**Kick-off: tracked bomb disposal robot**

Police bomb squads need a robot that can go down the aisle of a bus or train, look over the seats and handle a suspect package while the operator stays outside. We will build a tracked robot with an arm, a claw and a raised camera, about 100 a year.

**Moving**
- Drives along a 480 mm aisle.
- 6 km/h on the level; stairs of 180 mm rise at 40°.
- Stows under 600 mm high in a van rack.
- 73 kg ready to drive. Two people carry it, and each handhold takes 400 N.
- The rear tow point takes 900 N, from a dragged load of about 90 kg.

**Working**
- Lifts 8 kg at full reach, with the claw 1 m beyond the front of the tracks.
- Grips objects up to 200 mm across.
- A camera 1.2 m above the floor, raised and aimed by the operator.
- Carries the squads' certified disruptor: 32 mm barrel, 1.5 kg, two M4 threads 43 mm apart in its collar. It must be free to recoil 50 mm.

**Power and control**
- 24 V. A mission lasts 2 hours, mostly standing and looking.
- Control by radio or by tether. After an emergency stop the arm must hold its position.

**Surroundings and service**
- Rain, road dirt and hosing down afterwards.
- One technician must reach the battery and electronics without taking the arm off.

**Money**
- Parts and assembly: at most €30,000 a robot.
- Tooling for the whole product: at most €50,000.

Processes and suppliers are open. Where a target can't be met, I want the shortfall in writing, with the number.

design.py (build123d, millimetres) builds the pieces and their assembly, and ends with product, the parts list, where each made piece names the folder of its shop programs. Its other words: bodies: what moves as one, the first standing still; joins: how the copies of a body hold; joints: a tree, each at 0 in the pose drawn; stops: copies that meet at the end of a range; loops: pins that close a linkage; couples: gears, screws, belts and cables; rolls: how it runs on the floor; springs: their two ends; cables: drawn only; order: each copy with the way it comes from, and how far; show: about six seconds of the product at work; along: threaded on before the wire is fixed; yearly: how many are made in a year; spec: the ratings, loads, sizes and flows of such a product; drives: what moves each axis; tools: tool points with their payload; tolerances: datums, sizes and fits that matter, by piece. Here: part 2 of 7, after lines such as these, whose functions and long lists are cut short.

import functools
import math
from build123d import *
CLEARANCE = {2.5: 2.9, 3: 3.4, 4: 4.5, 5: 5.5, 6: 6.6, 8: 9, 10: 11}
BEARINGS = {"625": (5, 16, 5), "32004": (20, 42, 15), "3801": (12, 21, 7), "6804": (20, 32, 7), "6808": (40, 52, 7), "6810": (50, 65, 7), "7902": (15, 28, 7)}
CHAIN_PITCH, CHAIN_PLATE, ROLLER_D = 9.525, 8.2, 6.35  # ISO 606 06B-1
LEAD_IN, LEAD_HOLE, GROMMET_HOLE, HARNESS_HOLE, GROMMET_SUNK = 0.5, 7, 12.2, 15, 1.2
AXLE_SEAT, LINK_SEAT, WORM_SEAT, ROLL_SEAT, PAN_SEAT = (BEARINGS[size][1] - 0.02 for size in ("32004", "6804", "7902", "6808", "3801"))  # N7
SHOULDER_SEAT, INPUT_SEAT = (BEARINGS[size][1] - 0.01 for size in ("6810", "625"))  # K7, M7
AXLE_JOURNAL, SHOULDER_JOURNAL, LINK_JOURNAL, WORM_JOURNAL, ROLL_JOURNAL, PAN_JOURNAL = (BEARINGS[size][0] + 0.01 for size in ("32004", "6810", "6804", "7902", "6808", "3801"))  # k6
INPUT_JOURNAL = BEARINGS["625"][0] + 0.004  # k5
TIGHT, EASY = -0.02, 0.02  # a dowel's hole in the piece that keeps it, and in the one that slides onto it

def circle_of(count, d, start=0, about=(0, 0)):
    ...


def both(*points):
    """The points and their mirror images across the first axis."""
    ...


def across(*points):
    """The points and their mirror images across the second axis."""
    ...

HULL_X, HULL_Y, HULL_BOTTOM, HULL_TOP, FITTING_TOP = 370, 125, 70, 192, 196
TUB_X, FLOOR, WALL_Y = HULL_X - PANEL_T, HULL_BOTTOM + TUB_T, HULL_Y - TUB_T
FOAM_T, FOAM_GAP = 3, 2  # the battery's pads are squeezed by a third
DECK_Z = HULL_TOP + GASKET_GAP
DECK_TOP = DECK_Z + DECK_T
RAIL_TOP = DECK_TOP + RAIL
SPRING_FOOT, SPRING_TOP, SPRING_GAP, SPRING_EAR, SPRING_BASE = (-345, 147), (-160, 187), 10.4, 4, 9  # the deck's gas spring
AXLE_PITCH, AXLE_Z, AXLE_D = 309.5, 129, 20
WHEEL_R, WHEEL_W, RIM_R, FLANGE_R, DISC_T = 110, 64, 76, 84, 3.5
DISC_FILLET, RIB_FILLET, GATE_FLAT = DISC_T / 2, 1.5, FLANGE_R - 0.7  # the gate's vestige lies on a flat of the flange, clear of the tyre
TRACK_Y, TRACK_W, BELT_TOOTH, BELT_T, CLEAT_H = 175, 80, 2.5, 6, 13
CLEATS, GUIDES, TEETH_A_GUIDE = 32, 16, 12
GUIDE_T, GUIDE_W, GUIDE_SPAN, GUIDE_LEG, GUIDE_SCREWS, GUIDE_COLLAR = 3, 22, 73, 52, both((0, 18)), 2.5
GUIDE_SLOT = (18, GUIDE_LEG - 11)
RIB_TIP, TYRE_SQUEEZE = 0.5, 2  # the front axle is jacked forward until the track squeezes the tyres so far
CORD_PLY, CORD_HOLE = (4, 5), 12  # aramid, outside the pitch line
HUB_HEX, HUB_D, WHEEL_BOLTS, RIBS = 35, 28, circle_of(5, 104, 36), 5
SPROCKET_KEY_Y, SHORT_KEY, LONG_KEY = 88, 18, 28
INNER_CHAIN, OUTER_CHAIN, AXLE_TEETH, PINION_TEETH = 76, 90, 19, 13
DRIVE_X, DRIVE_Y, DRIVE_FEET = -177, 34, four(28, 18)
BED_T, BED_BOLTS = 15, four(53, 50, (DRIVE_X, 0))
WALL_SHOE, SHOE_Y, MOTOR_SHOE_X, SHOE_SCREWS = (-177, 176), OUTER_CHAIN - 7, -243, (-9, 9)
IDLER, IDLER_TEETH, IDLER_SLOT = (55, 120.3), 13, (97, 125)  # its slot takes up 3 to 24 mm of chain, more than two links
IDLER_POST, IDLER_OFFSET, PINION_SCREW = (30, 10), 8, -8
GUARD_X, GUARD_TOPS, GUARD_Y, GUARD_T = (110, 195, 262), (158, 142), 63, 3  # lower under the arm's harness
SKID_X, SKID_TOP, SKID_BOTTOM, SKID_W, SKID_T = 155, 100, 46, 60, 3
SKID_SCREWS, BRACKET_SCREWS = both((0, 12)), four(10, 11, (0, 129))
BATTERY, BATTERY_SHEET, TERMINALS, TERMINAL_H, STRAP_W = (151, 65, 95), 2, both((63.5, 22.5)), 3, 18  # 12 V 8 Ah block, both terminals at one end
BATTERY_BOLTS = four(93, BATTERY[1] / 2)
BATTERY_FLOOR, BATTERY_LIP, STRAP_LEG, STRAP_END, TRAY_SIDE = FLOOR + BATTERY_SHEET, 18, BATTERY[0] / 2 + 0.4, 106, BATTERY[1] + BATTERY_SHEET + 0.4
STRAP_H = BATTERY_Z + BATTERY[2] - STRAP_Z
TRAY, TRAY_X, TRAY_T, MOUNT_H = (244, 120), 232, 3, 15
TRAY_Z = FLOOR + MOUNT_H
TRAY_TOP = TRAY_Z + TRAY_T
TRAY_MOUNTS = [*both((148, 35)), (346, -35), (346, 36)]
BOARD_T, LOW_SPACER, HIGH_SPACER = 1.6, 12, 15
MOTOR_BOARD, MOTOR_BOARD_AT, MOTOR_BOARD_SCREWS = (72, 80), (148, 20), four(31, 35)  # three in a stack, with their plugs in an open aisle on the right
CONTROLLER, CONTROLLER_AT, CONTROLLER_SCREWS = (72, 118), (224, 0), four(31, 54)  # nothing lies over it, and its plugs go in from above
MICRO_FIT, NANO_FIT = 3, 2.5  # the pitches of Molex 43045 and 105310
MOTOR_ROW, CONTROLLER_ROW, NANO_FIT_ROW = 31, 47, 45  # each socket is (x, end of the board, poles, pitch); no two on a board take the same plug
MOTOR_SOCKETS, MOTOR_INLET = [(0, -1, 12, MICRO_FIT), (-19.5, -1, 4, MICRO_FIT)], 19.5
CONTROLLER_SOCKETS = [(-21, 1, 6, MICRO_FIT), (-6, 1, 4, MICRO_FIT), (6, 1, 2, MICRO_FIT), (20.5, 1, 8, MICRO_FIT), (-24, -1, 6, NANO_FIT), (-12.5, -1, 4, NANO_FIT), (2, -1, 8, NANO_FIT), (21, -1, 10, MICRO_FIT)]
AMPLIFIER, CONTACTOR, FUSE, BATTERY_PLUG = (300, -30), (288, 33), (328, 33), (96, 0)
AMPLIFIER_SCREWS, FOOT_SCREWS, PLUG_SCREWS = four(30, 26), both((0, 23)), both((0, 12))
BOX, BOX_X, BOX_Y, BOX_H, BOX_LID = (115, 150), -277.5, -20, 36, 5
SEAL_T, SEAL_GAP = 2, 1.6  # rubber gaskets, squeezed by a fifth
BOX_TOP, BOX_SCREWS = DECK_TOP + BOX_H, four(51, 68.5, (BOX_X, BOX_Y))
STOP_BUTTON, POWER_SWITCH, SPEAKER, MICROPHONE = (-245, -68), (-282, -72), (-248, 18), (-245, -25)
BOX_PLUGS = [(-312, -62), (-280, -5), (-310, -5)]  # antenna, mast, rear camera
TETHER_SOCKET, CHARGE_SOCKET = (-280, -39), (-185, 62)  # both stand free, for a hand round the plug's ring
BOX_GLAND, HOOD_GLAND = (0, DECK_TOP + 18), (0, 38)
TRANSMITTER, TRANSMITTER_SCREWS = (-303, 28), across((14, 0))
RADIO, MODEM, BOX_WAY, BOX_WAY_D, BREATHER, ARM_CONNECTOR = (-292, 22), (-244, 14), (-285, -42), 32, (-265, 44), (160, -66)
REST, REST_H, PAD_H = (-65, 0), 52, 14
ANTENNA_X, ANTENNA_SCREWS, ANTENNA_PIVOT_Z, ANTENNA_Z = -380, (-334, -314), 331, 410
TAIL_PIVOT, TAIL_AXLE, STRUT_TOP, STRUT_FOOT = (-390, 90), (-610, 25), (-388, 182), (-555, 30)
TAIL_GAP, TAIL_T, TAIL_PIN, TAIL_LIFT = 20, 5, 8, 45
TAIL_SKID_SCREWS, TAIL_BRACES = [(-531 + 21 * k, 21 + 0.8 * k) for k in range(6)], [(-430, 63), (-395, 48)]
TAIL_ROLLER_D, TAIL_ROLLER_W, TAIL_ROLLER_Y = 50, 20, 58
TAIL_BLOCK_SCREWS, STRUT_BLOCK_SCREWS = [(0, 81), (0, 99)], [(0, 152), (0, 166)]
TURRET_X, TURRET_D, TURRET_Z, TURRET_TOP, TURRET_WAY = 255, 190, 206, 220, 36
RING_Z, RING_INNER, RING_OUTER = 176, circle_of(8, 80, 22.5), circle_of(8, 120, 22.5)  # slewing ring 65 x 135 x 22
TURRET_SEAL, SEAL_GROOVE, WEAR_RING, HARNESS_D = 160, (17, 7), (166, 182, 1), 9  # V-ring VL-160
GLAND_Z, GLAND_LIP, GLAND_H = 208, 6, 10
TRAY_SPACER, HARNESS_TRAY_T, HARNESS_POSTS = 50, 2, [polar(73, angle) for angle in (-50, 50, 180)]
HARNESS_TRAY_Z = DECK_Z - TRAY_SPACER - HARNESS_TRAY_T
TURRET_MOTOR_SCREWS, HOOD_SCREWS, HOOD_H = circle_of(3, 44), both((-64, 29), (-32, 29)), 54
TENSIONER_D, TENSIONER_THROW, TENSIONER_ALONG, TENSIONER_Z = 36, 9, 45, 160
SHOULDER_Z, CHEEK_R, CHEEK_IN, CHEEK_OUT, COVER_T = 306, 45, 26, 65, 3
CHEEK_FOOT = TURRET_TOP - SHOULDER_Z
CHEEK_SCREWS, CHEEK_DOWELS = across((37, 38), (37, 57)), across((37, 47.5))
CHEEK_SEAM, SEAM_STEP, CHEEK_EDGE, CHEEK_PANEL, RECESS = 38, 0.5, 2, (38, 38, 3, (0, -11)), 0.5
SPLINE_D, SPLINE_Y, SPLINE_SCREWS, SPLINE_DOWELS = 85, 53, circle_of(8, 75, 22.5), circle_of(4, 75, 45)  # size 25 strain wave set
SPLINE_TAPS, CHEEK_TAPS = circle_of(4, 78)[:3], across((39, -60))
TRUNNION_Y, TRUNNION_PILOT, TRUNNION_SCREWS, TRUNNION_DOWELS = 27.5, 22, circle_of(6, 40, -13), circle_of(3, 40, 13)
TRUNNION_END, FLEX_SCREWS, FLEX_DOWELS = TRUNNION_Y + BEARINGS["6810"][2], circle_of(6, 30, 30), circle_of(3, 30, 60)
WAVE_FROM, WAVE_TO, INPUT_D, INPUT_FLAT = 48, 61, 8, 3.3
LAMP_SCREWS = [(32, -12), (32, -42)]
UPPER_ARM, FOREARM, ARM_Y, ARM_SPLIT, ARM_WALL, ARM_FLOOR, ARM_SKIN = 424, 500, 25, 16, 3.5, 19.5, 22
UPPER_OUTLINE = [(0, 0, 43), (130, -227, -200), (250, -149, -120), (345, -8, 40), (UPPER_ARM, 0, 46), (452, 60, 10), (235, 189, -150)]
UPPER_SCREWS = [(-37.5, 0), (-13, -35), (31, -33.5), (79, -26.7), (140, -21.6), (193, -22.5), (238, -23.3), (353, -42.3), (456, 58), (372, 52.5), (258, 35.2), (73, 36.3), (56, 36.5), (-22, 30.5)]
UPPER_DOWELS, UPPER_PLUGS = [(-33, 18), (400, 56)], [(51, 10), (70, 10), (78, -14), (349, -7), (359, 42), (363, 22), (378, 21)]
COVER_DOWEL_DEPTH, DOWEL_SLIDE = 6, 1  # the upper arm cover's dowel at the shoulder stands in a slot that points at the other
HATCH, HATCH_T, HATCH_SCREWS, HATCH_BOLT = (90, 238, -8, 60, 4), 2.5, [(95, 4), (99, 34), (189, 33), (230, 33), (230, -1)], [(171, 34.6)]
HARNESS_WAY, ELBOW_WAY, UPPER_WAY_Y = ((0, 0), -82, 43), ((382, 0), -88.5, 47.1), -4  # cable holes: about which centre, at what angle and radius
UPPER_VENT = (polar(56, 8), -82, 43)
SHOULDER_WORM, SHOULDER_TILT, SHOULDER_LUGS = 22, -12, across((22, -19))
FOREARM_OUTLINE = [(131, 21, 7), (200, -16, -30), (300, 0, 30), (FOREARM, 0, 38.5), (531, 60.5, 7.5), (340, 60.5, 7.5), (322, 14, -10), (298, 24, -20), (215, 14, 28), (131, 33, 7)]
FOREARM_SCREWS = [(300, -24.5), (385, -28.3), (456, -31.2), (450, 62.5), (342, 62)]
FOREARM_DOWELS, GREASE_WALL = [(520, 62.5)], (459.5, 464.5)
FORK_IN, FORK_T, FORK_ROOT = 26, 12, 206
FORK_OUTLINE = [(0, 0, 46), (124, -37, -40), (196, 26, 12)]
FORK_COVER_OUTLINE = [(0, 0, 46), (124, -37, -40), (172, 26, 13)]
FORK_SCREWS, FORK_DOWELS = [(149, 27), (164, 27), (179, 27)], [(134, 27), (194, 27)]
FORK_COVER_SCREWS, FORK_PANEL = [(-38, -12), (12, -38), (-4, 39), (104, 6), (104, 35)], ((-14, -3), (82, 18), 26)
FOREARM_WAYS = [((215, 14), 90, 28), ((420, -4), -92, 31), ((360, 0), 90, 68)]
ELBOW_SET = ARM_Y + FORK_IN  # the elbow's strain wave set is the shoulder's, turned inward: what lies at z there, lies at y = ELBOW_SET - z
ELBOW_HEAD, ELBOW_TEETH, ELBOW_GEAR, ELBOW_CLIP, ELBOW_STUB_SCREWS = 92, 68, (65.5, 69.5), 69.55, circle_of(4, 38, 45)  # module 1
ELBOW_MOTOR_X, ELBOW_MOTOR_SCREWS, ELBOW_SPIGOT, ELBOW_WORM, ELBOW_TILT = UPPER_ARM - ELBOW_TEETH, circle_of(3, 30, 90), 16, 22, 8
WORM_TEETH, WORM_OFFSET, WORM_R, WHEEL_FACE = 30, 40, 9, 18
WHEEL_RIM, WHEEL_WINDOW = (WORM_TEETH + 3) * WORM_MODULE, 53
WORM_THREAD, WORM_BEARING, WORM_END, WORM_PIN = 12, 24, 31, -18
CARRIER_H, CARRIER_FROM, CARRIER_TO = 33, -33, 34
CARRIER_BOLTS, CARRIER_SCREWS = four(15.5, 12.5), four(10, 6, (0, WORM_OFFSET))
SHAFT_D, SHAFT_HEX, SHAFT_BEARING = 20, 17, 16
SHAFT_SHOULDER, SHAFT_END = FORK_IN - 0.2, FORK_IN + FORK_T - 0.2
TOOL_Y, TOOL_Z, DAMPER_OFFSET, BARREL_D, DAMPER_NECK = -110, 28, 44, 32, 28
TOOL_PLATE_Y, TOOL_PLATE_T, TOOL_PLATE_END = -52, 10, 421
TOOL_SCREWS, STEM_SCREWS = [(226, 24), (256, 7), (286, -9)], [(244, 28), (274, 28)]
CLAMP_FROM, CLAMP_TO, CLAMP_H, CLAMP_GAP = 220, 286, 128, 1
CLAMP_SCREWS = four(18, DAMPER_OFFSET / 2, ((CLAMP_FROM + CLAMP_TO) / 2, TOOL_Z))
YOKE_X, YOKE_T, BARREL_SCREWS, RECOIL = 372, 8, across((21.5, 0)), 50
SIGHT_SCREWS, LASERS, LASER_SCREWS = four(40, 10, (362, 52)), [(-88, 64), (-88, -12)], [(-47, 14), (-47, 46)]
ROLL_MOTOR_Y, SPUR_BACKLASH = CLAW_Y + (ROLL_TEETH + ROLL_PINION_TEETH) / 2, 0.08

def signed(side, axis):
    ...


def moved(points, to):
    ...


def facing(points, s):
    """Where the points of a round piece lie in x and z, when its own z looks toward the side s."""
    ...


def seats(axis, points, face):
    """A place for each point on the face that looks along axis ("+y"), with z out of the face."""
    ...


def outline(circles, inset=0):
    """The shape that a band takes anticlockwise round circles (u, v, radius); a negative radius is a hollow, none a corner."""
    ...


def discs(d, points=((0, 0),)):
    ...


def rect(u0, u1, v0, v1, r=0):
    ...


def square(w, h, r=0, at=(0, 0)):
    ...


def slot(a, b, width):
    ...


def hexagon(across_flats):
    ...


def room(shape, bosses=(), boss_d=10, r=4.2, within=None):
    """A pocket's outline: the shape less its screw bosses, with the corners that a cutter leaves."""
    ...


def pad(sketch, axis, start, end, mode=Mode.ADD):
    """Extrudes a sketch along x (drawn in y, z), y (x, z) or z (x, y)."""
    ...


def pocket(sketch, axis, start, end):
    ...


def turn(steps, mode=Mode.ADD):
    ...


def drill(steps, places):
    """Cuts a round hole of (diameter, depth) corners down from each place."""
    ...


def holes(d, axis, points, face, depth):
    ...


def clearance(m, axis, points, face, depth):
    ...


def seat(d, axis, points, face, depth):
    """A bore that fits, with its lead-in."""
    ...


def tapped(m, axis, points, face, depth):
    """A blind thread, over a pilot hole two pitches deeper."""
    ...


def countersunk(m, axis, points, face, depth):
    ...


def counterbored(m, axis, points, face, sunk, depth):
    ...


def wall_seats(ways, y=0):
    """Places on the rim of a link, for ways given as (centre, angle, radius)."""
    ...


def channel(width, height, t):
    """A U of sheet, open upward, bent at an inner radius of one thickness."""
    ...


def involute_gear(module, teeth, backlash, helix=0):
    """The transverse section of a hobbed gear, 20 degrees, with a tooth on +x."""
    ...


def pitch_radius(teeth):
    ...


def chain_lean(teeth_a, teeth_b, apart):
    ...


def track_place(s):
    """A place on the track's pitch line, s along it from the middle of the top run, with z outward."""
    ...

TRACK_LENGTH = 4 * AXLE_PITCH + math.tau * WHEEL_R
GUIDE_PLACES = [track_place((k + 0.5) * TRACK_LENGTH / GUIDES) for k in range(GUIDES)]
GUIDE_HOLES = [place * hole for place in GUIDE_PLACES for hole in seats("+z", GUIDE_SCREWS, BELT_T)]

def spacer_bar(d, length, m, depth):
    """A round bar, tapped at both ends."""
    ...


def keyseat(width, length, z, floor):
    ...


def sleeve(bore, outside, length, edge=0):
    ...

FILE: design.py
def make_wheel_disc():
    top, under = WHEEL_W / 2, WHEEL_W / 2 - DISC_T
    rim, boss, draft = 2 * RIM_R, 45, 1
    with BuildPart() as disc:
        turn([(0, 0), (rim - draft, 0), (rim, under), (2 * FLANGE_R, under), (2 * FLANGE_R - 0.3, top - 1), (2 * FLANGE_R - 2.3, top), (rim - 2 * DISC_T + 3, top), (rim - 2 * DISC_T, top - 1.5),
              (rim - 2 * DISC_T - draft, DISC_T), (boss + draft, DISC_T), (boss, top - 1.5), (boss - 3, top), (0, top)])
        turn([(56, 1), (62, 1), (61.2, top - 12), (56.8, top - 12)])
        circles_at = lambda z: disc.edges().filter_by(GeomType.CIRCLE).filter_by_position(Axis.Z, z - 0.1, z + 0.1).sort_by(SortBy.RADIUS)
        fillet(circles_at(DISC_T) + circles_at(under)[:1], DISC_FILLET)
        with BuildPart(mode=Mode.PRIVATE) as rib:
            pad(outline([(-1.5, 1), (1.5, 1), (1, top - 6), (-1, top - 6)]), "x", boss / 2 - 1, RIM_R - DISC_T + 1)
        with PolarLocations(0, RIBS):
            add(rib.part)
        fillet(disc.edges(Select.NEW), RIB_FILLET)
        pocket(outline([(GATE_FLAT, under), (FLANGE_R, under), (FLANGE_R, top), (GATE_FLAT - 0.1, top)]), "y", -FLANGE_R, FLANGE_R)
        loft([hexagon(HUB_HEX + 0.7).face(), Pos(0, 0, under) * hexagon(HUB_HEX + 0.1).face()], mode=Mode.SUBTRACT)
        drill([(HUB_D + 0.2, 0), (HUB_D + 0.35, DISC_T)], seats("+z", [(0, 0)], top))
        drill([(6.7, 0), (6.5, DISC_T)], seats("+z", WHEEL_BOLTS, DISC_T))
    return disc.part


def track_cord():
    """The ply that carries the track's pull. It is punched round the guides' screws, so that no cord is drilled"""
    inside, outside = (slot((-AXLE_PITCH, 0), (AXLE_PITCH, 0), 2 * (WHEEL_R + z)) for z in CORD_PLY)
    with BuildPart() as ply:
        pad(outside, "y", -TRACK_W / 2, TRACK_W / 2)
        pocket(inside, "y", -TRACK_W / 2, TRACK_W / 2)
        drill([(CORD_HOLE, 0), (CORD_HOLE, BELT_T)], GUIDE_HOLES)
    return ply.part


def track_blank():
    """The track as moulded round its cord ply, before its screw holes are drilled."""
    teeth = GUIDES * TEETH_A_GUIDE
    with BuildPart() as tooth:
        pad(outline([(-1.8, -RIB_TIP), (1.8, -RIB_TIP), (3.2, BELT_TOOTH + 0.5), (-3.2, BELT_TOOTH + 0.5)]), "y", -TRACK_W / 2, TRACK_W / 2)
    with BuildPart() as cleat:
        loft([Pos(0, 0, BELT_T - 2) * square(32, TRACK_W - 0.6).face(), Pos(0, 0, BELT_T + CLEAT_H) * square(17, TRACK_W - 12).face()])
    with BuildPart() as bed:
        pad(square(GUIDE_W + 1, TRACK_W), "z", -RIB_TIP, GUIDE_T)
    with BuildPart() as track:
        pad(slot((-AXLE_PITCH, 0), (AXLE_PITCH, 0), 2 * (WHEEL_R + BELT_T)), "y", -TRACK_W / 2, TRACK_W / 2)
        pocket(slot((-AXLE_PITCH, 0), (AXLE_PITCH, 0), 2 * (WHEEL_R + BELT_TOOTH)), "y", -TRACK_W / 2, TRACK_W / 2)
        add([track_place((k + 0.5) * TRACK_LENGTH / teeth) * tooth.part for k in range(teeth) if k % TEETH_A_GUIDE not in (5, 6)])
        add([track_place((k + 0.5) * TRACK_LENGTH / CLEATS) * cleat.part for k in range(CLEATS)])
        add([place * bed.part for place in GUIDE_PLACES], mode=Mode.SUBTRACT)
        add(track_cord(), mode=Mode.SUBTRACT)
    return track.part


def make_track():
    with BuildPart() as track:
        add(track_blank())
        drill([(6 + GUIDE_T, -1), (6 + GUIDE_T, BELT_T)], GUIDE_HOLES)
    return track.part


def make_track_guide():
    """A U that straddles the tyres; its base lies on z = 0 and its legs stand up."""
    with BuildPart() as guide:
        pad(channel(GUIDE_SPAN, GUIDE_LEG, GUIDE_T), "x", -GUIDE_W / 2, GUIDE_W / 2)
        pad(outline([(-GUIDE_W / 2, 0), (GUIDE_W / 2, 0), (GUIDE_W / 2 - 9, GUIDE_LEG - 9, 9), (9 - GUIDE_W / 2, GUIDE_LEG - 9, 9)]), "y", -GUIDE_SPAN / 2, GUIDE_SPAN / 2, Mode.INTERSECT)
        pocket(slot(*[(0, z) for z in GUIDE_SLOT], 8), "y", -GUIDE_SPAN / 2, GUIDE_SPAN / 2)
        pad(discs(6 + GUIDE_T, GUIDE_SCREWS), "z", -GUIDE_COLLAR, 0)  # the screws seat on these collars, with the belt squeezed
        holes(6, "+z", GUIDE_SCREWS, GUIDE_T, GUIDE_T + GUIDE_COLLAR)
    return guide.part


def make_skid():
    """An upturned U between two wheels; its shelf lies on z = 0."""
    high = SKID_TOP - SKID_BOTTOM
    with BuildPart() as skid:
        pad(channel(SKID_W, high, SKID_T), "x", -62, 62)
        pad(outline([(-38, 0), (38, 0), (38, 14), (58, high - 3, 3), (-58, high - 3, 3), (-38, 14)]), "y", -SKID_W / 2, SKID_W / 2, Mode.INTERSECT)
        clearance(5, "-z", SKID_SCREWS, 0, SKID_T)
    return skid.part


def make_skid_bracket():
    """Drawn for the left side, about its own middle in x."""
    foot, nose = HULL_Y + 5, TRACK_Y + 22
    with BuildPart() as bracket:
        pad(rect(-16, 16, SKID_TOP, 147), "y", HULL_Y, foot)
        pad(outline([(HULL_Y, SKID_TOP), (nose, SKID_TOP), (nose - 4, SKID_TOP + 11, 4), (foot, 147), (HULL_Y, 147)]), "x", -4.5, 4.5)
        pocket(outline([(foot + 9, SKID_TOP + 10, 4), (foot + 20, SKID_TOP + 18, 4), (foot + 9, 132, 4)]), "x", -4.5, 4.5)
        clearance(4, "+y", BRACKET_SCREWS, foot, 5)
        tapped(5, "-z", moved(SKID_SCREWS, (0, TRACK_Y)), SKID_TOP, 11)
    return bracket.part


def make_skid_shoe():
    low, top = AXLE_Z - WHEEL_R + 3, SKID_TOP - SKID_T
    with BuildPart() as shoe:
        pad(outline([(0, low + 16, 16), (16, top), (-16, top)]), "y", -22, 22)
        counterbored(5, "-z", SKID_SCREWS, low, top - low - 18, top - low)
    return shoe.part


def make_wall_shoe():  # keeps the rear chain's top run from whipping
    low = AXLE_Z + pitch_radius(AXLE_TEETH) + CHAIN_PLATE / 2 + 0.05 - WALL_SHOE[1]
    with BuildPart() as shoe:
        pad(outline([(-11, low + 7, 7), (11, low + 7, 7), (18, 7), (-18, 7)]), "y", SHOE_Y - WALL_Y, 0)
        clearance(5, "+y", [(x, 0) for x in SHOE_SCREWS], 0, WALL_Y - SHOE_Y)
    return shoe.part


def make_motor_chain_shoe():  # bears the chain's bottom run, and is shimmed up as the chain wears
    lean = math.radians(chain_lean(PINION_TEETH, AXLE_TEETH, AXLE_PITCH + DRIVE_X))
    below = pitch_radius(PINION_TEETH) + (DRIVE_X - MOTOR_SHOE_X) * math.sin(lean) + CHAIN_PLATE / 2 + 7.05
    high, rise = AXLE_Z - FLOOR - below / math.cos(lean), 13 * math.tan(lean)
    with BuildPart() as shoe:
        pad(outline([(-20, 0), (20, 0), (13, high + rise, 7), (-13, high - rise, 7)]), "y", -7, 7)
        tapped(5, "-z", [(x, 0) for x in SHOE_SCREWS], 0, 15)
    return shoe.part


def make_idler_post():  # the idler is slid up into an axle chain's bottom run, and clamped
    width, thick = IDLER_POST
    with BuildPart() as post:
        pad(outline([(-width / 2, FLOOR), (width / 2, FLOOR), (0, IDLER_SLOT[1], width / 2)]), "y", -thick / 2, thick / 2)
        pocket(slot(*[(0, z) for z in IDLER_SLOT], CLEARANCE[8]), "y", -thick / 2, thick / 2)
        tapped(5, "-z", [(x, 0) for x in SHOE_SCREWS], FLOOR, 13)
    return post.part


def make_chain_guard():  # a partition beside a front chain, which keeps leads off it and its grease off the boards
    (start, middle, end), (high, low) = GUARD_X, GUARD_TOPS
    with BuildPart() as guard:
        pad(outline([(start, FLOOR), (end, FLOOR), (end - 6, low - 6, 6), (middle + 10, low + 10, -10), (middle - 16, high - 10, 10), (start + 6, high - 6, 6)]), "y", -GUARD_T / 2, GUARD_T / 2)
    return guard.part


def make_motor_bed():
    with BuildPart() as bed:
        pad(square(132, 126, 8, (DRIVE_X, 0)), "z", FLOOR, FLOOR + BED_T)
        pocket(square(34, 90, 8, (DRIVE_X, 0)), "z", FLOOR, FLOOR + BED_T)
        holes(5, "-z", BED_BOLTS, FLOOR, BED_T)
        countersunk(6, "-z", moved(DRIVE_FEET, (DRIVE_X, DRIVE_Y)) + moved(DRIVE_FEET, (DRIVE_X, -DRIVE_Y)), FLOOR, BED_T)
    return bed.part


# ================================================================ battery and electronics, all
def make_battery_tray():
    with BuildPart() as tray:
        pad(channel(2 * TRAY_SIDE, BATTERY_LIP, BATTERY_SHEET), "x", -104, 104)
        clearance(5, "-z", BATTERY_BOLTS, 0, BATTERY_SHEET)
    return tray.part


def make_battery_strap():
    t, high, leg = BATTERY_SHEET, STRAP_H, STRAP_LEG
    half = [(STRAP_END, 0, 0), (STRAP_END, t, 0), (leg + 2 * t, 2 * t, -t), (leg - t, high - t, 2 * t)]
    inner = [(leg - t, high - t, -t), (leg + 2 * t, 2 * t, 2 * t)]
    with BuildPart() as strap:
        pad(outline(half + [(-x, z, r) for x, z, r in reversed(inner + half)] + inner), "y", -STRAP_W / 2, STRAP_W / 2)
        clearance(5, "-z", across((BATTERY_BOLTS[-1][0], 0)), 0, t)
    return strap.part


def make_battery_pad():
    with BuildPart() as strip:
        pad(square(15, 2 * BATTERY[1] - 6, 2), "z", 0, FOAM_T)
    return strip.part


def make_electronics_tray():
    with BuildPart() as tray:
        pad(square(*TRAY, 6, (TRAY_X, 0)), "z", TRAY_Z, TRAY_TOP)
        pad(square(32, 34, 3, (BATTERY_PLUG[0] + 3, 0)), "z", TRAY_Z, TRAY_TOP)
        clearance(4, "+z", TRAY_MOUNTS, TRAY_TOP, TRAY_T)
        holes(3, "+z", moved(MOTOR_BOARD_SCREWS, MOTOR_BOARD_AT) + moved(CONTROLLER_SCREWS, CONTROLLER_AT), TRAY_TOP, TRAY_T)
        holes(3, "+z", moved(AMPLIFIER_SCREWS, AMPLIFIER) + moved(FOOT_SCREWS, CONTACTOR) + moved(FOOT_SCREWS, FUSE) + moved(PLUG_SCREWS, BATTERY_PLUG), TRAY_TOP, TRAY_T)
    return tray.part


def bare_board(size, corners, pegs):
    """pegs: the holes for the sockets' pegs, by their diameter."""
    with BuildPart() as board:
        pad(square(*size), "z", 0, BOARD_T)
        for d, points in {3.2: corners, **pegs}.items():
            holes(d, "+z", points, BOARD_T, BOARD_T)
    return board.part


def nano_fit_pin(x, end, poles, along=0, inward=0):
    """A place on a Nano-Fit socket, from its first pin."""
    return x + end * (along - NANO_FIT * (poles / 2 - 1) / 2), end * (NANO_FIT_ROW - inward)


def make_motor_board():
    pegs = [(x + dx, end * (MOTOR_ROW + 4.32)) for x, end, poles, _ in MOTOR_SOCKETS for dx in ((-5.35, 5.35) if poles == 12 else (0,))]
    return bare_board(MOTOR_BOARD, MOTOR_BOARD_SCREWS, {3: pegs})


def make_controller_board():
    micro = [(x + s * (0.75 * poles + 1.5), end * (CONTROLLER_ROW - 3.94)) for x, end, poles, pitch in CONTROLLER_SOCKETS if pitch == MICRO_FIT for s in (-1, 1)]
    nano = [nano_fit_pin(x, end, poles, pitch * (poles // 4 - 0.5), 1.34) for x, end, poles, pitch in CONTROLLER_SOCKETS if pitch == NANO_FIT]
    return bare_board(CONTROLLER, CONTROLLER_SCREWS, {1.02: micro, 1.3: nano})


# ================================================================ deck fittings
def box_wall(low, high):
    middle, (length, width) = (BOX_X, BOX_Y), BOX
    pad(square(length, width, 6, middle), "z", low, high)
    pocket(room(square(length - 6, width - 6, 0, middle), BOX_SCREWS, 11, 5.2), "z", low, BOX_TOP - BOX_LID)


def make_deck_box():
    foot = DECK_TOP + SEAL_GAP
    with BuildPart() as box:
        box_wall(foot, BOX_TOP)
        tapped(4, "-z", BOX_SCREWS, foot, 12)
        for d, points in ((22, [STOP_BUTTON, SPEAKER]), (20, [TETHER_SOCKET]), (16, [POWER_SWITCH]), (12, [MICROPHONE, BREATHER, *BOX_PLUGS])):  # fine threads
            holes(d, "+z", points, BOX_TOP, BOX_LID)
        clearance(3, "+z", moved(TRANSMITTER_SCREWS, TRANSMITTER), BOX_TOP, BOX_LID)
        holes(GROMMET_HOLE, "+z", [TRANSMITTER], BOX_TOP, BOX_LID)
        holes(18, "+z", [TRANSMITTER], BOX_TOP, GROMMET_SUNK)  # the transmitter squeezes the grommet's lip by a fifth
        holes(12, "+x", [BOX_GLAND], BOX_X + BOX[0] / 2, 3)
    return box.part


def make_box_gasket():
    with BuildPart() as gasket:
        box_wall(DECK_TOP, DECK_TOP + SEAL_T)
        clearance(4, "-z", BOX_SCREWS, DECK_TOP, SEAL_T)
    return gasket.part


def hood_outline(r):
    return outline([(0, 0, r), (-63, 28, 7), (-63, -28, 7)])


def hood_room():
    return room(outline([(0, 0, 32), (-67, 32), (-67, -32)]), HOOD_SCREWS, 10, 7.2)


def make_turret_motor_hood():
    with BuildPart() as hood:
        pad(hood_outline(35), "z", SEAL_GAP, HOOD_H)
        pad(hood_outline(38), "z", SEAL_GAP, HOOD_H / 2)
        pocket(hood_room(), "z", 0, HOOD_H - 3)
        tapped(4, "-z", HOOD_SCREWS, SEAL_GAP, 12)
        holes(12, "-x", [HOOD_GLAND], -70, 3)  # M12 x 1
        for x, y in both((HOOD_SCREWS[-1][0], 36)):
            pocket(square(8, 10, 3.2, (x, y)), "z", HOOD_H - 3, HOOD_H)
    return hood.part


def make_hood_gasket():
    with BuildPart() as gasket:
        pad(hood_outline(38), "z", 0, SEAL_T)
        pocket(hood_room(), "z", 0, SEAL_T)
        clearance(4, "-z", HOOD_SCREWS, 0, SEAL_T)
    return gasket.part


def make_rest_post():
    return spacer_bar(35, REST_H, 6, 16)


def make_rest_pad():
    with BuildPart() as rest:
        turn([(6.6, 0), (54, 0), (56, 1), (56, PAD_H - 2), (52, PAD_H), (22, PAD_H), (22, 6), (6.6, 6)])
    return rest.part


def make_antenna_post():
    with BuildPart() as post:
        pad(outline([(-368, RAIL_TOP), (-304, RAIL_TOP), (-307, RAIL_TOP + 7, 3), (-341, RAIL_TOP + 15, -5), (-349, 340, 3), (-365, 340, 3)]), "y", -10, 10)
        clearance(5, "+z", [(x, 0) for x in ANTENNA_SCREWS], RAIL_TOP + 10, 10)
        clearance(8, "+x", [(0, ANTENNA_PIVOT_Z)], -346, 22)
    return post.part


def make_antenna_holder():
    low = ANTENNA_PIVOT_Z - 10
    with BuildPart() as holder:
        pad(rect(-404, -368, low, ANTENNA_Z, 3), "y", -10, 10)
        pocket(rect(-393, -360, low + 22, ANTENNA_Z - 10, 4.2), "y", -10, 10)
        tapped(8, "+x", [(0, ANTENNA_PIVOT_Z)], -368, 17)
        holes(10, "+z", [(ANTENNA_X, 0)], ANTENNA_Z, 10)
    return holder.part


# ================================================================ tail bar
def make_tail_plate():
    with BuildPart() as plate:
        pad(outline([(*TAIL_AXLE, 15), (-394, 26, 8), (*TAIL_PIVOT, 14), (-560, 245, -200)]), "y", 0, TAIL_T)
        holes(TAIL_PIN + 0.1, "+y", [TAIL_PIVOT, STRUT_FOOT], TAIL_T, TAIL_T)
        clearance(6, "+y", [TAIL_AXLE, *TAIL_BRACES], TAIL_T, TAIL_T)
        clearance(4, "+y", TAIL_SKID_SCREWS, TAIL_T, TAIL_T)
    return plate.part


def make_tail_skid():
    """Stands a little below the plates, and slides over kerbs and stair noses."""
    with BuildPart() as skid:
        pad(outline([(-535, 15, 5), (-396, 25, 9), (-535, 25, 4)]), "y", -TAIL_GAP / 2, TAIL_GAP / 2)
        holes(4, "+y", TAIL_SKID_SCREWS, TAIL_GAP / 2, TAIL_GAP)
    return skid.part


def make_tail_block():
    x, z = TAIL_PIVOT
    with BuildPart() as block:
        pad(outline([(x, z, 13), (-HULL_X, z - 16), (-HULL_X, z + 16)]), "y", 0.2 - TAIL_GAP / 2, TAIL_GAP / 2 - 0.2)
        holes(TAIL_PIN + 0.1, "+y", [TAIL_PIVOT], TAIL_GAP / 2, TAIL_GAP)
        tapped(5, "+x", TAIL_BLOCK_SCREWS, -HULL_X, 11)
    return block.part


def make_strut_clevis():
    x, z = STRUT_TOP
    half = TAIL_GAP / 2 + TAIL_T
    with BuildPart() as clevis:
        pad(outline([(x, z, 11), (-381, 149, 4), (-HULL_X, 145), (-HULL_X, z + 11)]), "y", -half, half)
        pocket(rect(-TAIL_GAP / 2, TAIL_GAP / 2, 140, 200), "x", x - 12, -HULL_X - 8)
        holes(TAIL_PIN + 0.1, "+y", [STRUT_TOP], half, 2 * half)
        clearance(5, "+x", STRUT_BLOCK_SCREWS, -HULL_X, 8)
    return clevis.part


def clevis_pin(width):
    grip = width + 0.2
    with BuildPart() as pin:
        turn([(0, 2.4), (11, 2.4), (12, 1.9), (12, 0), (TAIL_PIN, 0), (TAIL_PIN, -grip), (6, -grip), (6, -grip - 0.8), (TAIL_PIN, -grip - 0.8), (TAIL_PIN, -grip - 2.5), (TAIL_PIN - 1, -grip - 3), (0, -grip - 3)])  # groove for DIN 6799 6
    return pin.part


def make_clevis_pin():
    return clevis_pin(TAIL_GAP + 2 * TAIL_T)


def make_spring_pin():
    return clevis_pin(SPRING_GAP + 2 * SPRING_EAR)


def make_tail_spacer():
    return spacer_bar(18, TAIL_GAP, 6, TAIL_GAP)


def make_tail_stub():
    foot, end = TAIL_GAP / 2 + TAIL_T, TAIL_ROLLER_Y + TAIL_ROLLER_W - 3.7
    with BuildPart() as stub:
        turn([(6.6, foot), (17, foot), (18, foot + 0.5), (18, TAIL_ROLLER_Y), (12, TAIL_ROLLER_Y), (12, end - 0.5), (11, end), (6.6, end)])
    return stub.part


def make_tail_roller():
    d, w = TAIL_ROLLER_D, TAIL_ROLLER_W
    with BuildPart() as roller:
        turn([(12.2, 0.1), (d - 6, 0.1), (d, 3), (d, w - 3), (d - 6, w), (30, w), (30, w - 4), (12.2, w - 4)])
    return roller.part


# ================================================================ turret and shoulder
def make_turret_plate():
    with BuildPart() as plate:
        turn([(56, DECK_Z - 4), (63.9, DECK_Z - 4), (64.9, DECK_Z - 3.5), (64.9, DECK_Z), (94, DECK_Z), (94, TURRET_Z), (TURRET_D, TURRET_Z), (TURRET_D, TURRET_TOP - 1), (TURRET_D - 2, TURRET_TOP),
              (TURRET_WAY + 4, TURRET_TOP), (TURRET_WAY, TURRET_TOP - 2), (TURRET_WAY, GLAND_Z)])
        pocket(discs(TURRET_SEAL + SEAL_GROOVE[0]) - discs(TURRET_SEAL), "z", TURRET_Z, TURRET_Z + SEAL_GROOVE[1])
        tapped(6, "-z", RING_INNER, DECK_Z, 15)
        counterbored(6, "-z", both(*CHEEK_SCREWS), TURRET_Z, 6.5, TURRET_TOP - TURRET_Z)
        holes(5 + EASY, "-z", both(*CHEEK_DOWELS), TURRET_Z, TURRET_TOP - TURRET_Z)
    return plate.part


def make_wear_ring():  # the V-ring's lip runs on it, greased
    return sleeve(*WEAR_RING)


def make_harness_tray():  # the arm harness lies on it in a spiral, which winds up and opens as the turret turns
    with BuildPart() as tray:
        pad(discs(130), "z", HARNESS_TRAY_Z, HARNESS_TRAY_Z + HARNESS_TRAY_T)
        for post in HARNESS_POSTS:
            pad(outline([(0, 0, 30), (*post, 6)]), "z", HARNESS_TRAY_Z, HARNESS_TRAY_Z + HARNESS_TRAY_T)
        clearance(4, "-z", HARNESS_POSTS, HARNESS_TRAY_Z, HARNESS_TRAY_T)
    return tray.part


def make_turret_tensioner():  # an eccentric, turned into the chain as it wears and then clamped
    high = DECK_Z - TENSIONER_Z
    with BuildPart() as cam:
        turn([(0, 0), (TENSIONER_D - 1, 0), (TENSIONER_D, 0.5), (TENSIONER_D, high - 0.5), (TENSIONER_D - 1, high), (0, high)])
        clearance(6, "+z", [(0, -TENSIONER_THROW)], high, high)
    return cam.part


def cheek_outline(inset=0):
    r = CHEEK_R - inset
    return outline([(0, 0, r), (-r, CHEEK_FOOT), (r, CHEEK_FOOT)])


def cheek(s):
    """A cheek of the shoulder: bearing seat, reducer seat and a pocket below them."""
    out, centre = signed(s, "y"), [(0, 0)]
    with BuildPart() as body:
        pad(cheek_outline(SEAM_STEP), "y", s * CHEEK_IN, s * CHEEK_SEAM)
        pad(cheek_outline(), "y", s * CHEEK_SEAM, s * CHEEK_OUT)
        holes(61, out, centre, s * CHEEK_OUT, CHEEK_OUT - CHEEK_IN)
        seat(SHOULDER_SEAT, out, centre, s * SPLINE_Y, SPLINE_Y - TRUNNION_Y)
        seat(SPLINE_D, out, centre, s * CHEEK_OUT, CHEEK_OUT - SPLINE_Y)
        pocket(rect(-28, 28, CHEEK_FOOT + 8, -50, 6), "y", s * (CHEEK_IN + 4), s * CHEEK_OUT)
        tapped(4, out, SPLINE_SCREWS, s * SPLINE_Y, 11)
        holes(4 + TIGHT, out, SPLINE_DOWELS, s * SPLINE_Y, 7)
        tapped(3, out, CHEEK_TAPS, s * CHEEK_OUT, 9)
        tapped(6, "-z", [(x, s * y) for x, y in CHEEK_SCREWS], CHEEK_FOOT, 15)
        holes(5 + TIGHT, "-z", [(x, s * y) for x, y in CHEEK_DOWELS], CHEEK_FOOT, 7)
        tapped(3, "+x", [(s * y, z) for y, z in LAMP_SCREWS], CHEEK_R - SEAM_STEP, 8)
    return body.part


def make_left_cheek():
    return cheek(1)


def make_right_cheek():
    return cheek(-1)


def make_cheek_cover():
    face = CHEEK_OUT + COVER_T
    with BuildPart() as cover:
        pad(cheek_outline(), "y", CHEEK_OUT, face)
        fillet(cover.faces().sort_by(Axis.Y)[-1].edges(), CHEEK_EDGE)
        pocket(square(*CHEEK_PANEL), "y", face - RECESS, face)
        countersunk(3, "+y", SPLINE_TAPS + CHEEK_TAPS, face, COVER_T)
    return cover.part


def make_trunnion():
    bore, end = SHOULDER_JOURNAL, TRUNNION_END
    with BuildPart() as trunnion:
        turn([(14, ARM_Y - 2), (TRUNNION_PILOT - 1, ARM_Y - 2), (TRUNNION_PILOT - 0.05, ARM_Y - 1.5), (TRUNNION_PILOT - 0.05, ARM_Y), (54, ARM_Y), (54, TRUNNION_Y), (bore, TRUNNION_Y), (bore, end - 0.5), (bore - 1, end), (19.95, end), (19.95, end + 1.5), (19, end + 2), (14, end + 2)])
        seat(INPUT_SEAT, "+z", [(0, 0)], end + 2, BEARINGS["625"][2])  # used at the elbow
        holes(5, "+z", TRUNNION_SCREWS, end, end - ARM_Y)
        holes(6, "+z", FLEX_SCREWS, end, end - ARM_Y)
        holes(5 + TIGHT, "+z", TRUNNION_DOWELS, end, end - ARM_Y)
        holes(4 + TIGHT, "+z", FLEX_DOWELS, end, end - ARM_Y)
    return trunnion.part

# ================================================================ links: a pocketed body and a cover, dowelled together
def link_half(shape, screws, dowels, cavity, light, s, rim, is_body):
    inward = signed(-s, "y")
    with BuildPart() as half:
        pad(outline(shape), "y", rim, s * ARM_Y)
        pocket(cavity, "y", rim, s * ARM_FLOOR)
        pocket(light, "y", rim, s * ARM_SKIN)
        if is_body:
            tapped(4, inward, screws, rim, 13)
            holes(4 + TIGHT, inward, dowels, rim, 8)
        else:
            countersunk(4, signed(s, "y"), screws, s * ARM_Y, ARM_Y - ARM_SPLIT)
            holes(4 + EASY, inward, dowels, rim, COVER_DOWEL_DEPTH)
    return half.part


def upper_arm_half(s, is_body, inside, light):
    bosses = UPPER_SCREWS + HATCH_BOLT + UPPER_DOWELS
    with BuildPart() as half:
        add(link_half(UPPER_OUTLINE, UPPER_SCREWS + HATCH_BOLT, UPPER_DOWELS, room(inside, bosses), room(inside, bosses, within=rect(*light, -99, 99)), s, -ARM_SPLIT, is_body))
        holes(TRUNNION_PILOT, signed(s, "y"), [(0, 0)], s * ARM_Y, ARM_Y - ARM_FLOOR)
        holes(5 + EASY, signed(s, "y"), facing(TRUNNION_DOWELS, s), s * ARM_Y, ARM_Y - ARM_FLOOR)
        countersunk(5, signed(-s, "y"), facing(TRUNNION_SCREWS, s), s * ARM_FLOOR, ARM_Y - ARM_FLOOR)
    return half.part


def make_upper_arm():
    """Its head is solid, and houses the elbow's reducer as a cheek does the shoulder's."""
    elbow, motor = (UPPER_ARM, 0), (ELBOW_MOTOR_X, 0)
    spline_back, spline_face = ELBOW_SET - SPLINE_Y, ELBOW_SET - CHEEK_OUT
    with BuildSketch() as inside:
        add(outline(UPPER_OUTLINE, ARM_WALL))
        add(rect(-99, UPPER_ARM - 32, -99, 99), mode=Mode.INTERSECT)
        add(discs(ELBOW_HEAD, [elbow]), mode=Mode.SUBTRACT)
    with BuildPart() as arm:
        add(upper_arm_half(1, True, inside.sketch, (33, 326)))
        holes(4, "+y", SHOULDER_LUGS, ARM_Y, ARM_Y - ARM_FLOOR)
        holes(61, "+y", [elbow], ARM_Y, 2 * ARM_Y)
        pocket(discs(ELBOW_TEETH + 6, [motor]), "y", -ARM_SPLIT, spline_face)
        seat(SPLINE_D, "-y", [elbow], -ARM_SPLIT, spline_back + ARM_SPLIT)
        seat(SHOULDER_SEAT, "-y", [elbow], spline_back, SPLINE_Y - TRUNNION_Y)
        tapped(4, "-y", moved(SPLINE_SCREWS, elbow), spline_back, 11)
        holes(4 + TIGHT, "-y", moved(SPLINE_DOWELS, elbow), spline_back, 7)
        holes(ELBOW_SPIGOT, "-y", [motor], ARM_FLOOR, 2.5)
        countersunk(4, "+y", moved(ELBOW_MOTOR_SCREWS, motor), ARM_Y, ARM_Y - ARM_FLOOR)
        for d, place in zip((HARNESS_HOLE, GROMMET_HOLE), wall_seats([HARNESS_WAY, ELBOW_WAY], UPPER_WAY_Y)):
            drill([(d, -1), (d, ARM_WALL + 1.5)], [place])
        drill([(12, -1), (12, ARM_WALL + 1)], wall_seats([UPPER_VENT]))  # M12 x 1
    return arm.part


def make_upper_arm_cover():
    elbow, floor, ledge = (UPPER_ARM, 0), ARM_Y - ARM_FLOOR, HATCH_T - ARM_Y
    with BuildPart() as cover:
        add(upper_arm_half(-1, False, outline(UPPER_OUTLINE, ARM_WALL), (HATCH[1] + 6, 338)))
        near, far = UPPER_DOWELS
        pocket(slot(*circle_of(2, 2 * DOWEL_SLIDE, math.degrees(math.atan2(far[1] - near[1], far[0] - near[0])), near), 4 + 2 * EASY), "y", -ARM_SPLIT, -ARM_SPLIT - COVER_DOWEL_DEPTH)
        holes(TRUNNION_PILOT, "-y", [elbow], -ARM_Y, floor)
        holes(4, "-y", moved(ELBOW_STUB_SCREWS, elbow), -ARM_Y, floor)
        holes(12, "+y", [(ELBOW_MOTOR_X, 0)], -ARM_FLOOR, ARM_SKIN - ARM_FLOOR)
        drill([(6.72, 0), (3, 1.86), (3, floor)], seats("-y", UPPER_PLUGS, -ARM_Y))  # spare threads, blanked
        pocket(rect(*HATCH), "y", -ARM_Y, ledge)
        pocket(rect(HATCH[0] + 14, HATCH[1] - 16, HATCH[2] + 6, 25, 6), "y", -ARM_Y, -ARM_FLOOR)  # the motors' plugs are reached here
        holes(3, "-y", HATCH_SCREWS, ledge, ARM_Y - ARM_SPLIT)
    return cover.part


def make_arm_hatch():
    start, end, low, high, corner = HATCH
    with BuildPart() as hatch:
        pad(rect(start + 0.3, end - 0.3, low + 0.3, high, corner), "y", -ARM_Y, HATCH_T - ARM_Y)
        pad(outline(UPPER_OUTLINE), "y", -ARM_Y, HATCH_T - ARM_Y, Mode.INTERSECT)
        countersunk(3, "-y", HATCH_SCREWS, -ARM_Y, HATCH_T)
        countersunk(4, "-y", HATCH_BOLT, -ARM_Y, HATCH_T)
    return hatch.part


def forearm_half(s, is_body):
    out, wrist, bosses = signed(s, "y"), [(FOREARM, 0)], FOREARM_SCREWS + FOREARM_DOWELS
    with BuildSketch() as inside:
        add(outline(FOREARM_OUTLINE, ARM_WALL))
        for way_out in (-1, 1):  # with the motor's flange, these walls shut the worm's grease in
            add(rect(*GREASE_WALL, WORM_OFFSET + way_out * (CARRIER_H / 2 + 0.2), way_out * 99), mode=Mode.SUBTRACT)
    cavity, light = (room(inside.sketch, bosses, within=rect(*span, -99, 99)) for span in ((FORK_ROOT - 2, 600), (312, 440)))
    with BuildPart() as root:
        pad(outline(FOREARM_OUTLINE), "y", s * ARM_Y, s * FORK_IN)
        pocket(rect(FORK_ROOT + 4, 600, -99, 99), "y", s * ARM_Y, s * FORK_IN)
    with BuildPart() as half:
        add(link_half(FOREARM_OUTLINE, FOREARM_SCREWS, FOREARM_DOWELS, cavity, light, s, ARM_SPLIT, is_body))
        pad(discs(40, wrist), "y", s * SHAFT_BEARING, s * ARM_FLOOR)
        holes(28, out, wrist, s * ARM_Y, ARM_Y)
        seat(LINK_SEAT, signed(-s, "y"), wrist, s * SHAFT_BEARING, BEARINGS["6804"][2])
        countersunk(5, out, moved(CARRIER_SCREWS, wrist[0]), s * ARM_Y, ARM_Y - ARM_FLOOR)
        if is_body:  # a thicker floor for the tool plate's screws
            with BuildSketch(mode=Mode.PRIVATE) as shelf:
                add(outline(FOREARM_OUTLINE, 1))
                add(rect(FORK_ROOT - 4, 330, -99, 99), mode=Mode.INTERSECT)
                add(room(inside.sketch, bosses, within=rect(298, 440, -99, 99)), mode=Mode.SUBTRACT)
            pad(shelf.sketch, "y", -ARM_FLOOR, -12)
        add(root.part)
    return half.part


def make_forearm():
    with BuildPart() as arm:
        add(forearm_half(-1, True))
        tapped(6, "-y", FORK_SCREWS, -FORK_IN, 16)
        tapped(6, "+y", FORK_SCREWS, ARM_SPLIT, 16)
        holes(8 + TIGHT, "+y", FORK_DOWELS, ARM_SPLIT, 11)
        holes(6, "-y", TOOL_SCREWS, -ARM_Y, ARM_Y - 12)
        drill([(GROMMET_HOLE, -1), (GROMMET_HOLE, ARM_WALL + 1)], wall_seats(FOREARM_WAYS))
    return arm.part


def make_forearm_cover():
    with BuildPart() as cover:
        add(forearm_half(1, False))
        clearance(6, "+y", FORK_SCREWS, FORK_IN, FORK_IN - ARM_SPLIT)
        holes(8 + EASY, "+y", FORK_DOWELS, FORK_IN, FORK_IN - ARM_SPLIT)
    return cover.part


def fork_plate(s):
    out, face = signed(s, "y"), s * (FORK_IN + FORK_T)
    with BuildPart() as plate:
        pad(outline(FORK_OUTLINE), "y", s * FORK_IN, face)
        pocket(outline([(58, 4, 14), (82, 16, 11), (58, 16, 14)]), "y", s * FORK_IN, face)
        countersunk(6, out, FORK_SCREWS, face, FORK_T)
        holes(4, out, FORK_COVER_SCREWS, face, FORK_T)
    return plate.part


def make_left_fork_plate():
    """Carries the elbow's torque from the trunnion to the forearm, on dowels at both ends."""
    face = FORK_IN + FORK_T
    with BuildPart() as plate:
        add(fork_plate(1))
        holes(TRUNNION_PILOT, "+y", [(0, 0)], face, FORK_T)
        countersunk(5, "+y", TRUNNION_SCREWS, face, FORK_T)
        holes(5 + EASY, "+y", TRUNNION_DOWELS, face, FORK_T)
        holes(8 + EASY, "+y", FORK_DOWELS, face, FORK_T)
    return plate.part


def make_right_fork_plate():
    face = FORK_IN + FORK_T
    with BuildPart() as plate:
        add(fork_plate(-1))
        holes(61, "-y", [(0, 0)], -face, FORK_T)
        seat(SHOULDER_SEAT, "-y", [(0, 0)], -face, face - TRUNNION_Y)
    return plate.part


def fork_cover(s):
    back, face = s * (FORK_IN + FORK_T), s * (FORK_IN + FORK_T + COVER_T)
    with BuildPart() as cover:
        pad(outline(FORK_COVER_OUTLINE), "y", back, face)
        pocket(slot(*FORK_PANEL), "y", face - s * RECESS, face)
        clearance(4, signed(s, "y"), FORK_COVER_SCREWS, face, COVER_T)
    return cover.part


def make_left_fork_cover():
    return fork_cover(1)


def make_right_fork_cover():
    return fork_cover(-1)


# ================================================================ drives of elbow and wrist, all
def make_elbow_stub():
    """Bears the right fork plate outside, and the input shaft inside."""
    bore, end, pilot = SHOULDER_JOURNAL, TRUNNION_END, ARM_Y - 2
    with BuildPart() as stub:
        turn([(14, pilot), (TRUNNION_PILOT - 1, pilot), (TRUNNION_PILOT - 0.05, pilot + 0.5), (TRUNNION_PILOT - 0.05, ARM_Y), (bore - 1, ARM_Y), (bore, ARM_Y + 0.5), (bore, end), (54, end), (54, end + 3), (14, end + 3)])
        seat(INPUT_SEAT, "-z", [(0, 0)], pilot, BEARINGS["625"][2])
        countersunk(4, "+z", ELBOW_STUB_SCREWS, end + 3, end + 3 - ARM_Y)
    return stub.part


def gear_end(start, end):
    """Corners of a shaft from its collar on, with a groove for DIN 6799 6 behind the gear."""
    d = INPUT_D - 0.02
    return [(11, start), (d, start), (d, ELBOW_CLIP), (6, ELBOW_CLIP), (6, ELBOW_CLIP + 0.8), (d, ELBOW_CLIP + 0.8), (d, end - 0.3), (d - 0.6, end)]


def elbow_input_blank():
    near, far, wide, journal = TRUNNION_END + 2, ELBOW_SET + ARM_Y - 2, BEARINGS["625"][2], INPUT_JOURNAL
    with BuildPart() as blank:
        turn([(0, near - wide), (journal - 0.6, near - wide), (journal, near - wide + 0.3), (journal, near), (7.4, near), (7.4, near + 1), (11, near + 2.8), *gear_end(WAVE_FROM, far),
              (journal, far), (journal, far + wide - 0.3), (journal - 0.6, far + wide), (0, far + wide)])
    return blank.part


def make_elbow_input_shaft():
    with BuildPart() as shaft:
        add(elbow_input_blank())
        pocket(rect(INPUT_FLAT, 6, -6, 6), "z", WAVE_FROM, ELBOW_SET + ARM_Y)
    return shaft.part


def elbow_gear_blank():
    with BuildPart() as gear:
        pad(involute_gear(1, ELBOW_TEETH, SPUR_BACKLASH), "z", *ELBOW_GEAR)
        pad(discs(16), "z", WAVE_TO, ELBOW_GEAR[0])
        holes(2 * INPUT_FLAT, "+z", [(0, 0)], ELBOW_GEAR[1], ELBOW_GEAR[1] - WAVE_TO)
    return gear.part


def make_elbow_gear():
    with BuildPart() as gear:
        add(elbow_gear_blank())
        pocket(discs(INPUT_D) & rect(-INPUT_D, INPUT_FLAT + 0.03, -INPUT_D, INPUT_D), "z", WAVE_TO, ELBOW_GEAR[1])
    return gear.part


def make_worm_carrier():
    """Its bore lies along x; the wheel comes in from below."""
    half = CARRIER_H / 2
    with BuildPart() as carrier:
        pad(square(2 * ARM_FLOOR, CARRIER_H, 1), "x", CARRIER_FROM, CARRIER_TO)
        seat(WORM_SEAT, "-x", [(0, 0)], CARRIER_FROM, WORM_END - CARRIER_FROM)
        holes(22, "+x", [(0, 0)], CARRIER_TO, CARRIER_TO - WORM_END)
        pocket(square(WHEEL_WINDOW, WHEEL_FACE + 4, 3.2), "z", -half, -8)
        for y, z in CARRIER_BOLTS:
            pocket(square(16, 16, 4.2, (y + math.copysign(4, y), z + math.copysign(4, z))), "x", CARRIER_TO - 7, CARRIER_TO)
        clearance(4, "+x", CARRIER_BOLTS, CARRIER_TO, CARRIER_TO - CARRIER_FROM)
        holes(5, "+y", moved(CARRIER_SCREWS, (0, -WORM_OFFSET)), ARM_FLOOR, 2 * ARM_FLOOR)
    return carrier.part


def wrist_shaft_blank():
    start = -SHAFT_SHOULDER
    with BuildPart() as blank:
        turn([(0, start), (SHAFT_D - 1, start), (LINK_JOURNAL, start + LEAD_IN), (LINK_JOURNAL, SHAFT_END - LEAD_IN), (SHAFT_D - 1, SHAFT_END), (0, SHAFT_END)])
    return blank.part


def make_wrist_shaft():
    with BuildPart() as shaft:
        add(wrist_shaft_blank())
        with BuildPart(mode=Mode.PRIVATE) as flats:
            pad(discs(SHAFT_D + 2), "z", SHAFT_SHOULDER, SHAFT_END)
            pocket(hexagon(SHAFT_HEX), "z", SHAFT_SHOULDER, SHAFT_END)
        add(flats.part, mode=Mode.SUBTRACT)
        for s in (-1, 1):
            keyseat(6, LONG_KEY, 0, s * 6.5)
        tapped(8, "+z", [(0, 0)], SHAFT_END, 17)
        tapped(8, "-z", [(0, 0)], -SHAFT_SHOULDER, 15)
    return shaft.part


def make_shaft_spacer():
    return sleeve(SHAFT_D + 0.1, 23.5, FORK_IN - SHAFT_BEARING - BEARINGS["6804"][2])


# ================================================================ tool mount
def make_tool_plate():
    inner = TOOL_PLATE_Y + TOOL_PLATE_T
    foot = [(236, 22, 23), (288, -8, 12), (292, 34, 8)]
    with BuildPart() as plate:
        pad(outline([(236, 22, 23), (288, -8, 12), (330, -12, -12), (TOOL_PLATE_END, 2), (TOOL_PLATE_END, 70), (318, 62, 8), (296, 58, -12)]), "y", TOOL_PLATE_Y, inner)
        pad(outline(foot), "y", inner, -ARM_Y)
        countersunk(6, "-y", TOOL_SCREWS, TOOL_PLATE_Y, -ARM_Y - TOOL_PLATE_Y)
        tapped(6, "-y", STEM_SCREWS, TOOL_PLATE_Y, 15)
        countersunk(4, "+y", SIGHT_SCREWS, inner, TOOL_PLATE_T)
        tapped(4, "+x", LASER_SCREWS, TOOL_PLATE_END, 12)
    return plate.part


def clamp_bores():
    for z, d in ((-DAMPER_OFFSET, DAMPER_NECK), (0, BARREL_D + 0.4), (DAMPER_OFFSET, DAMPER_NECK)):
        holes(d, "+x", [(TOOL_Y, TOOL_Z + z)], CLAMP_TO, CLAMP_TO - CLAMP_FROM)


def make_inner_clamp():
    split, back, low, top = TOOL_Y + CLAMP_GAP / 2, TOOL_Y + 22, TOOL_Z - CLAMP_H / 2, TOOL_Z + CLAMP_H / 2
    with BuildPart() as clamp:
        pad(outline([(split, low), (back - 4, low + 4, 4), (back + 10, TOOL_Z - 24, -10), (TOOL_PLATE_Y, TOOL_Z - 14), (TOOL_PLATE_Y, TOOL_Z + 14), (back + 10, TOOL_Z + 24, -10), (back - 4, top - 4, 4), (split, top)]), "x", CLAMP_FROM, CLAMP_TO)
        clamp_bores()
        tapped(5, "-y", CLAMP_SCREWS, split, 14)
        counterbored(6, "-y", STEM_SCREWS, split, TOOL_PLATE_Y - split - 33, TOOL_PLATE_Y - split)
    return clamp.part


def make_outer_clamp():
    split, back, low, top = TOOL_Y - CLAMP_GAP / 2, TOOL_Y - 24, TOOL_Z - CLAMP_H / 2, TOOL_Z + CLAMP_H / 2
    with BuildPart() as clamp:
        pad(outline([(split, low), (split, top), (back + 4, top - 4, 4), (back + 4, low + 4, 4)]), "x", CLAMP_FROM, CLAMP_TO)
        clamp_bores()
        counterbored(5, "-y", CLAMP_SCREWS, back, 5.5, split - back)
    return clamp.part


def make_yoke():
    with BuildPart() as yoke:
        pad(outline([(0, -DAMPER_OFFSET, 11), (3, 0, 26), (0, DAMPER_OFFSET, 11), (-3, 0, 26)]), "x", 0, YOKE_T)
        holes(BARREL_D + 0.4, "+x", [(0, 0)], YOKE_T, YOKE_T)
        clearance(5, "+x", both((0, DAMPER_OFFSET)), YOKE_T, YOKE_T)
        clearance(4, "+x", BARREL_SCREWS, YOKE_T, YOKE_T)
    return yoke.part
